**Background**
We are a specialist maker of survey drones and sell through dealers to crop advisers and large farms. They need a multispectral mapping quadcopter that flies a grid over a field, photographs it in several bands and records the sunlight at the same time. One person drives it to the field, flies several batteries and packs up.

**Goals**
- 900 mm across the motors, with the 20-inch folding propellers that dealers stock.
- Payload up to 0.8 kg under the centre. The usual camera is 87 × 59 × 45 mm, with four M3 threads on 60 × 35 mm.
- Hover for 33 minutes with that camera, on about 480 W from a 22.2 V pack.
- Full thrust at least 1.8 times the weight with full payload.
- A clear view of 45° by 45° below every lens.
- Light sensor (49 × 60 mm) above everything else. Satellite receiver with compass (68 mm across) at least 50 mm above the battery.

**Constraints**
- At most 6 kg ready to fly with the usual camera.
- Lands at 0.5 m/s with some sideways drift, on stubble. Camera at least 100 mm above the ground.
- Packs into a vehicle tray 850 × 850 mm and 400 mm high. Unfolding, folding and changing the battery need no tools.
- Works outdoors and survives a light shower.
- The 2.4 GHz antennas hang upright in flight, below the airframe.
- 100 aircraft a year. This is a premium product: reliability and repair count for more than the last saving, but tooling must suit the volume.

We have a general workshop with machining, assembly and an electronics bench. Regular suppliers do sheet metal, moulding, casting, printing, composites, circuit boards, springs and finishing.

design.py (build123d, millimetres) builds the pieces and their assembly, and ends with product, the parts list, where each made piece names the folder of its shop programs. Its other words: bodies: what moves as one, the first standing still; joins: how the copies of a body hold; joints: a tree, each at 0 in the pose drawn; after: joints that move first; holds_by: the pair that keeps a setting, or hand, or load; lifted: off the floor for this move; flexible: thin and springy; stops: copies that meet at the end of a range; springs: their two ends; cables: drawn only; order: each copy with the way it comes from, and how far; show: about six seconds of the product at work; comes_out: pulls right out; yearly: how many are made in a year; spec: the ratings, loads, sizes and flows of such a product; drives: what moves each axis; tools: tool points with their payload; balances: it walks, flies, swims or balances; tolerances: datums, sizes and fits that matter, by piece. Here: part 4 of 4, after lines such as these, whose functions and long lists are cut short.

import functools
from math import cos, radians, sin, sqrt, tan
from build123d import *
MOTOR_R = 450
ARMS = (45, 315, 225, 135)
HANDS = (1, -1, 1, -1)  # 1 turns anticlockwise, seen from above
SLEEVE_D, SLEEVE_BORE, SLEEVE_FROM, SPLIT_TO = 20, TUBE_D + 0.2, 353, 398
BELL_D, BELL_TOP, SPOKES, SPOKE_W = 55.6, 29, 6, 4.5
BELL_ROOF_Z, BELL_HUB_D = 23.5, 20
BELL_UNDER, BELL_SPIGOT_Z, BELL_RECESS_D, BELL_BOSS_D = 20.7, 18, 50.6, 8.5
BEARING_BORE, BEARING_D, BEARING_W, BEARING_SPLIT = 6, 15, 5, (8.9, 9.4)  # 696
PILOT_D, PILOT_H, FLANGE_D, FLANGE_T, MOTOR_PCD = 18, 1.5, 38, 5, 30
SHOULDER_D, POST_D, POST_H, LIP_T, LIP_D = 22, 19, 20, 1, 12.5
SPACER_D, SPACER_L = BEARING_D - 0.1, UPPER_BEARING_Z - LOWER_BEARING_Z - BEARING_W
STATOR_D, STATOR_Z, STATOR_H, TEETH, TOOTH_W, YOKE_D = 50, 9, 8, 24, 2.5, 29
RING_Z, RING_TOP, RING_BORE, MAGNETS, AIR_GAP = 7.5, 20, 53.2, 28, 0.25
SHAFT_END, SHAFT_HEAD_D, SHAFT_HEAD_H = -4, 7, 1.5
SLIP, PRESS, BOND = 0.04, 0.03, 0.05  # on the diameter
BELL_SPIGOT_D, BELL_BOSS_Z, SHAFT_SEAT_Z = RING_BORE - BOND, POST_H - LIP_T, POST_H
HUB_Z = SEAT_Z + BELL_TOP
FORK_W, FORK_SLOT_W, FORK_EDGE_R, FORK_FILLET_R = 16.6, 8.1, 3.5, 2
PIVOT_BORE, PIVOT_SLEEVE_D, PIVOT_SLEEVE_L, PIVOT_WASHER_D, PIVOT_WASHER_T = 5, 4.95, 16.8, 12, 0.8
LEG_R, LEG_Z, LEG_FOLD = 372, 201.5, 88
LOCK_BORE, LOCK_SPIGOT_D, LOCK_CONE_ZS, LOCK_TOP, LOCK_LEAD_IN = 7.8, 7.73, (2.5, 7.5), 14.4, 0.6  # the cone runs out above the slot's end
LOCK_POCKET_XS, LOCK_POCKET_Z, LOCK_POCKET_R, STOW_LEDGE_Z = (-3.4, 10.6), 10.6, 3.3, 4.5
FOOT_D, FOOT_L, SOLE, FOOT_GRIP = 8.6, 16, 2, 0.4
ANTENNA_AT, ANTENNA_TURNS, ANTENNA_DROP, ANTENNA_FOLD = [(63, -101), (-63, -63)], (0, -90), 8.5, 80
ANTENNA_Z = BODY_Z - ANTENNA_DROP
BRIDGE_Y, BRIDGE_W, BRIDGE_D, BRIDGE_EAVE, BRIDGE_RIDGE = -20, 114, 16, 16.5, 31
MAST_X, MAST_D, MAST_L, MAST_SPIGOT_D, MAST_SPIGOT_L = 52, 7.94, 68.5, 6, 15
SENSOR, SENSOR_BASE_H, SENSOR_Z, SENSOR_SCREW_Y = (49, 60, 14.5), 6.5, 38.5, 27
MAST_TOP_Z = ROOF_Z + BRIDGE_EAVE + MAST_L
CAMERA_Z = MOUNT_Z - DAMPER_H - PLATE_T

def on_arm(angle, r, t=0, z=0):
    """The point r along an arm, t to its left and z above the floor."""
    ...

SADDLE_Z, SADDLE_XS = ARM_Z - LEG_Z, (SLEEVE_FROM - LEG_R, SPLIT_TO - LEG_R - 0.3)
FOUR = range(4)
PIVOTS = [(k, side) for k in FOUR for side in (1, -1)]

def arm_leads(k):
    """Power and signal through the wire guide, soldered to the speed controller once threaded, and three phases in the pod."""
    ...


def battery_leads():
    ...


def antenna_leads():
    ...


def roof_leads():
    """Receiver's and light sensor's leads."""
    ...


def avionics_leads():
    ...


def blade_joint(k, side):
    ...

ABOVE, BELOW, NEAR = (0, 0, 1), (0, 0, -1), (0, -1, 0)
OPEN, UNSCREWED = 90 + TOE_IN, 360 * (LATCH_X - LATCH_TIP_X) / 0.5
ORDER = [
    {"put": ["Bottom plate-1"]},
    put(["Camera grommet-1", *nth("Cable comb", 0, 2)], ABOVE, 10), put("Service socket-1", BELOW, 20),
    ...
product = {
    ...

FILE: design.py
    # 22.2 V, 21 A in hover and 85 A at most: battery, 10 AWG leads, XT90-S plug, power board; then a 30 A fuse, an XT30 and two 14 AWG wires to each speed controller, and three phases to its stator.
    # Each controller is set to draw 21 A at most and to give 25 A a phase: full thrust takes 19.7 A, and the peak torque, 24.6 A a phase, is given below 4,500 rpm.
    # 5 V 3 A for the avionics: the power board's first converter behind a 2 A fuse, one lead with the current sensor's lines to the autopilot, which feeds radio and receiver through their leads; the service socket is its USB port.
    # 5 V 3 A for the payload: the second converter behind its own fuse, one lead to the camera, which feeds the light sensor by the lead along the mast.
    # The autopilot drives each speed controller by a signal pair and fires the camera by the trigger lead. The motors have neither brake nor encoder.
    # The arming switch and the radio's stop command are inputs of the autopilot and cut all four drives; pulling the battery plug isolates everything.
    "cables": [*battery_leads(), *[cable for k in FOUR for cable in arm_leads(k)], *avionics_leads(), *roof_leads(), *antenna_leads()],
    # Stator and magnet ring are 0.11 off centre at worst, in an air gap of 0.25
    "tolerances": {
        "Motor base": {"general": "ISO 2768-mK", "datums": [[FLANGE_D / 2 - 1, 0, 0], [BEARING_D / 2, 0, POST_H / 2]],
                       "features": [{"at": [BEARING_D / 2, 0, POST_H / 2], "size": [-0.018, 0], "ra": 0.8},
                                    {"at": [(POST_D - BOND) / 2, 0, STATOR_Z + STATOR_H / 2], "size": "js7", "position": 0.04},
                                    {"at": [(PILOT_D - SLIP) / 2, 0, -PILOT_H / 2], "size": "h8", "position": 0.04}]},
        "Motor shaft": {"general": "ISO 2768-mK", "datums": [[BEARING_BORE / 2 + 0.25, 0, BELL_TOP], [BEARING_BORE / 2, 0, POST_H / 2]],
                        "features": [{"at": [BEARING_BORE / 2, 0, POST_H / 2], "size": "h6", "ra": 0.4},
                                     {"at": [(BEARING_BORE + PRESS) / 2, 0, BELL_ROOF_Z], "size": "h6"},
                                     {"at": [(SHAFT_HEAD_D - SLIP) / 2, 0, BELL_TOP + SHAFT_HEAD_H / 2], "size": "js7", "position": 0.03}]},
        "Motor bell": {"general": "ISO 2768-mK", "datums": [[BELL_HUB_D / 2 - 0.5, 0, BELL_TOP], [BEARING_BORE / 2, 0, BELL_ROOF_Z]],
                       "features": [{"at": [BEARING_BORE / 2, 0, BELL_ROOF_Z], "size": "H7", "ra": 0.8},
                                    {"at": [BELL_SPIGOT_D / 2, 0, (BELL_SPIGOT_Z + RING_TOP) / 2], "size": "js7", "position": 0.04}]},
        "Bearing spacer": {"general": "ISO 2768-mK", "datums": [[(SPACER_D + LIP_D) / 4, 0, 0]], "features": [{"at": [SPACER_D / 2, 0, SPACER_L / 2], "size": "h9"}]},
        "Pod lid": {"general": "ISO 2768-mK", "datums": [[FLANGE_D / 2, 0, 0], [PILOT_D / 2, 0, -1]], "features": [{"at": [PILOT_D / 2, 0, -1], "size": "H8"}]},
        "Leg fork": {"general": "ISO 2768-mK", "datums": [[0, SLEEVE_D / 2 - 1, SADDLE_Z], [LOCK_BORE / 2, 0, LOCK_POCKET_Z + 2]],
                     "features": [{"at": [LOCK_BORE / 2, 0, LOCK_POCKET_Z + 2], "size": "H7"}, {"at": [PIVOT_BORE / 2, FORK_W / 2 - 2, 0], "size": "H7", "position": 0.08}]},
        "Leg knuckle": {"general": "ISO 2768-mK", "datums": [[0, 0, LOCK_TOP], [LOCK_SPIGOT_D / 2, 0, LOCK_POCKET_Z]], "features": [{"at": [LOCK_SPIGOT_D / 2, 0, LOCK_POCKET_Z], "size": "h8"}]},
    },
    "order": ORDER,
    "show": [
        {"move": {blade_joint(k, side): OPEN for k, side in PIVOTS}, "seconds": 1.5},
        {"move": {f"rotor {k + 1}": HANDS[k] * 180 for k in FOUR}, "seconds": 1},
        {"move": {f"rotor {k + 1}": HANDS[k] * 2160 for k in FOUR}, "seconds": 3.5, "steady": True},
    ],
    "spec": {
        "grams": 5000,
        "volts": 22.2, "watts": 480, "run_hours": 0.55, "use": "outdoor", "rpm": 3300,
        "loads": [
            *[{"on": f"Propeller hub-{k + 1}", "newtons": 28, "way": ABOVE, "at": on_arm(ARMS[k], MOTOR_R, 0, HUB_Z)} for k in FOUR],  # full thrust
            {"on": "Leg rod-2", "newtons": 100, "way": ABOVE, "at": on_arm(ARMS[1], LEG_R, 0, FOOT_L)},  # a landing at 0.5 m/s
            {"on": "Leg rod-3", "newtons": 50, "way": on_arm(ARMS[2], -1), "at": on_arm(ARMS[2], LEG_R, 0, FOOT_L)},  # the same landing with drift, until the foot slides
            {"on": "Camera-1", "newtons": 18, "way": BELOW, "at": [0, 0, CAMERA_Z]},  # the full payload at full thrust
            {"on": "Sensor tray-1", "newtons": 27, "way": [0, 1, 0], "at": [MAST_X, BRIDGE_Y, MAST_TOP_Z + SENSOR_Z]},  # the push that tips the aircraft
            {"on": "Antenna holder-1", "newtons": 20, "way": [0, 1, 0], "at": [*ANTENNA_AT[0], ANTENNA_Z - 130]},  # a knock
        ],
    },
}
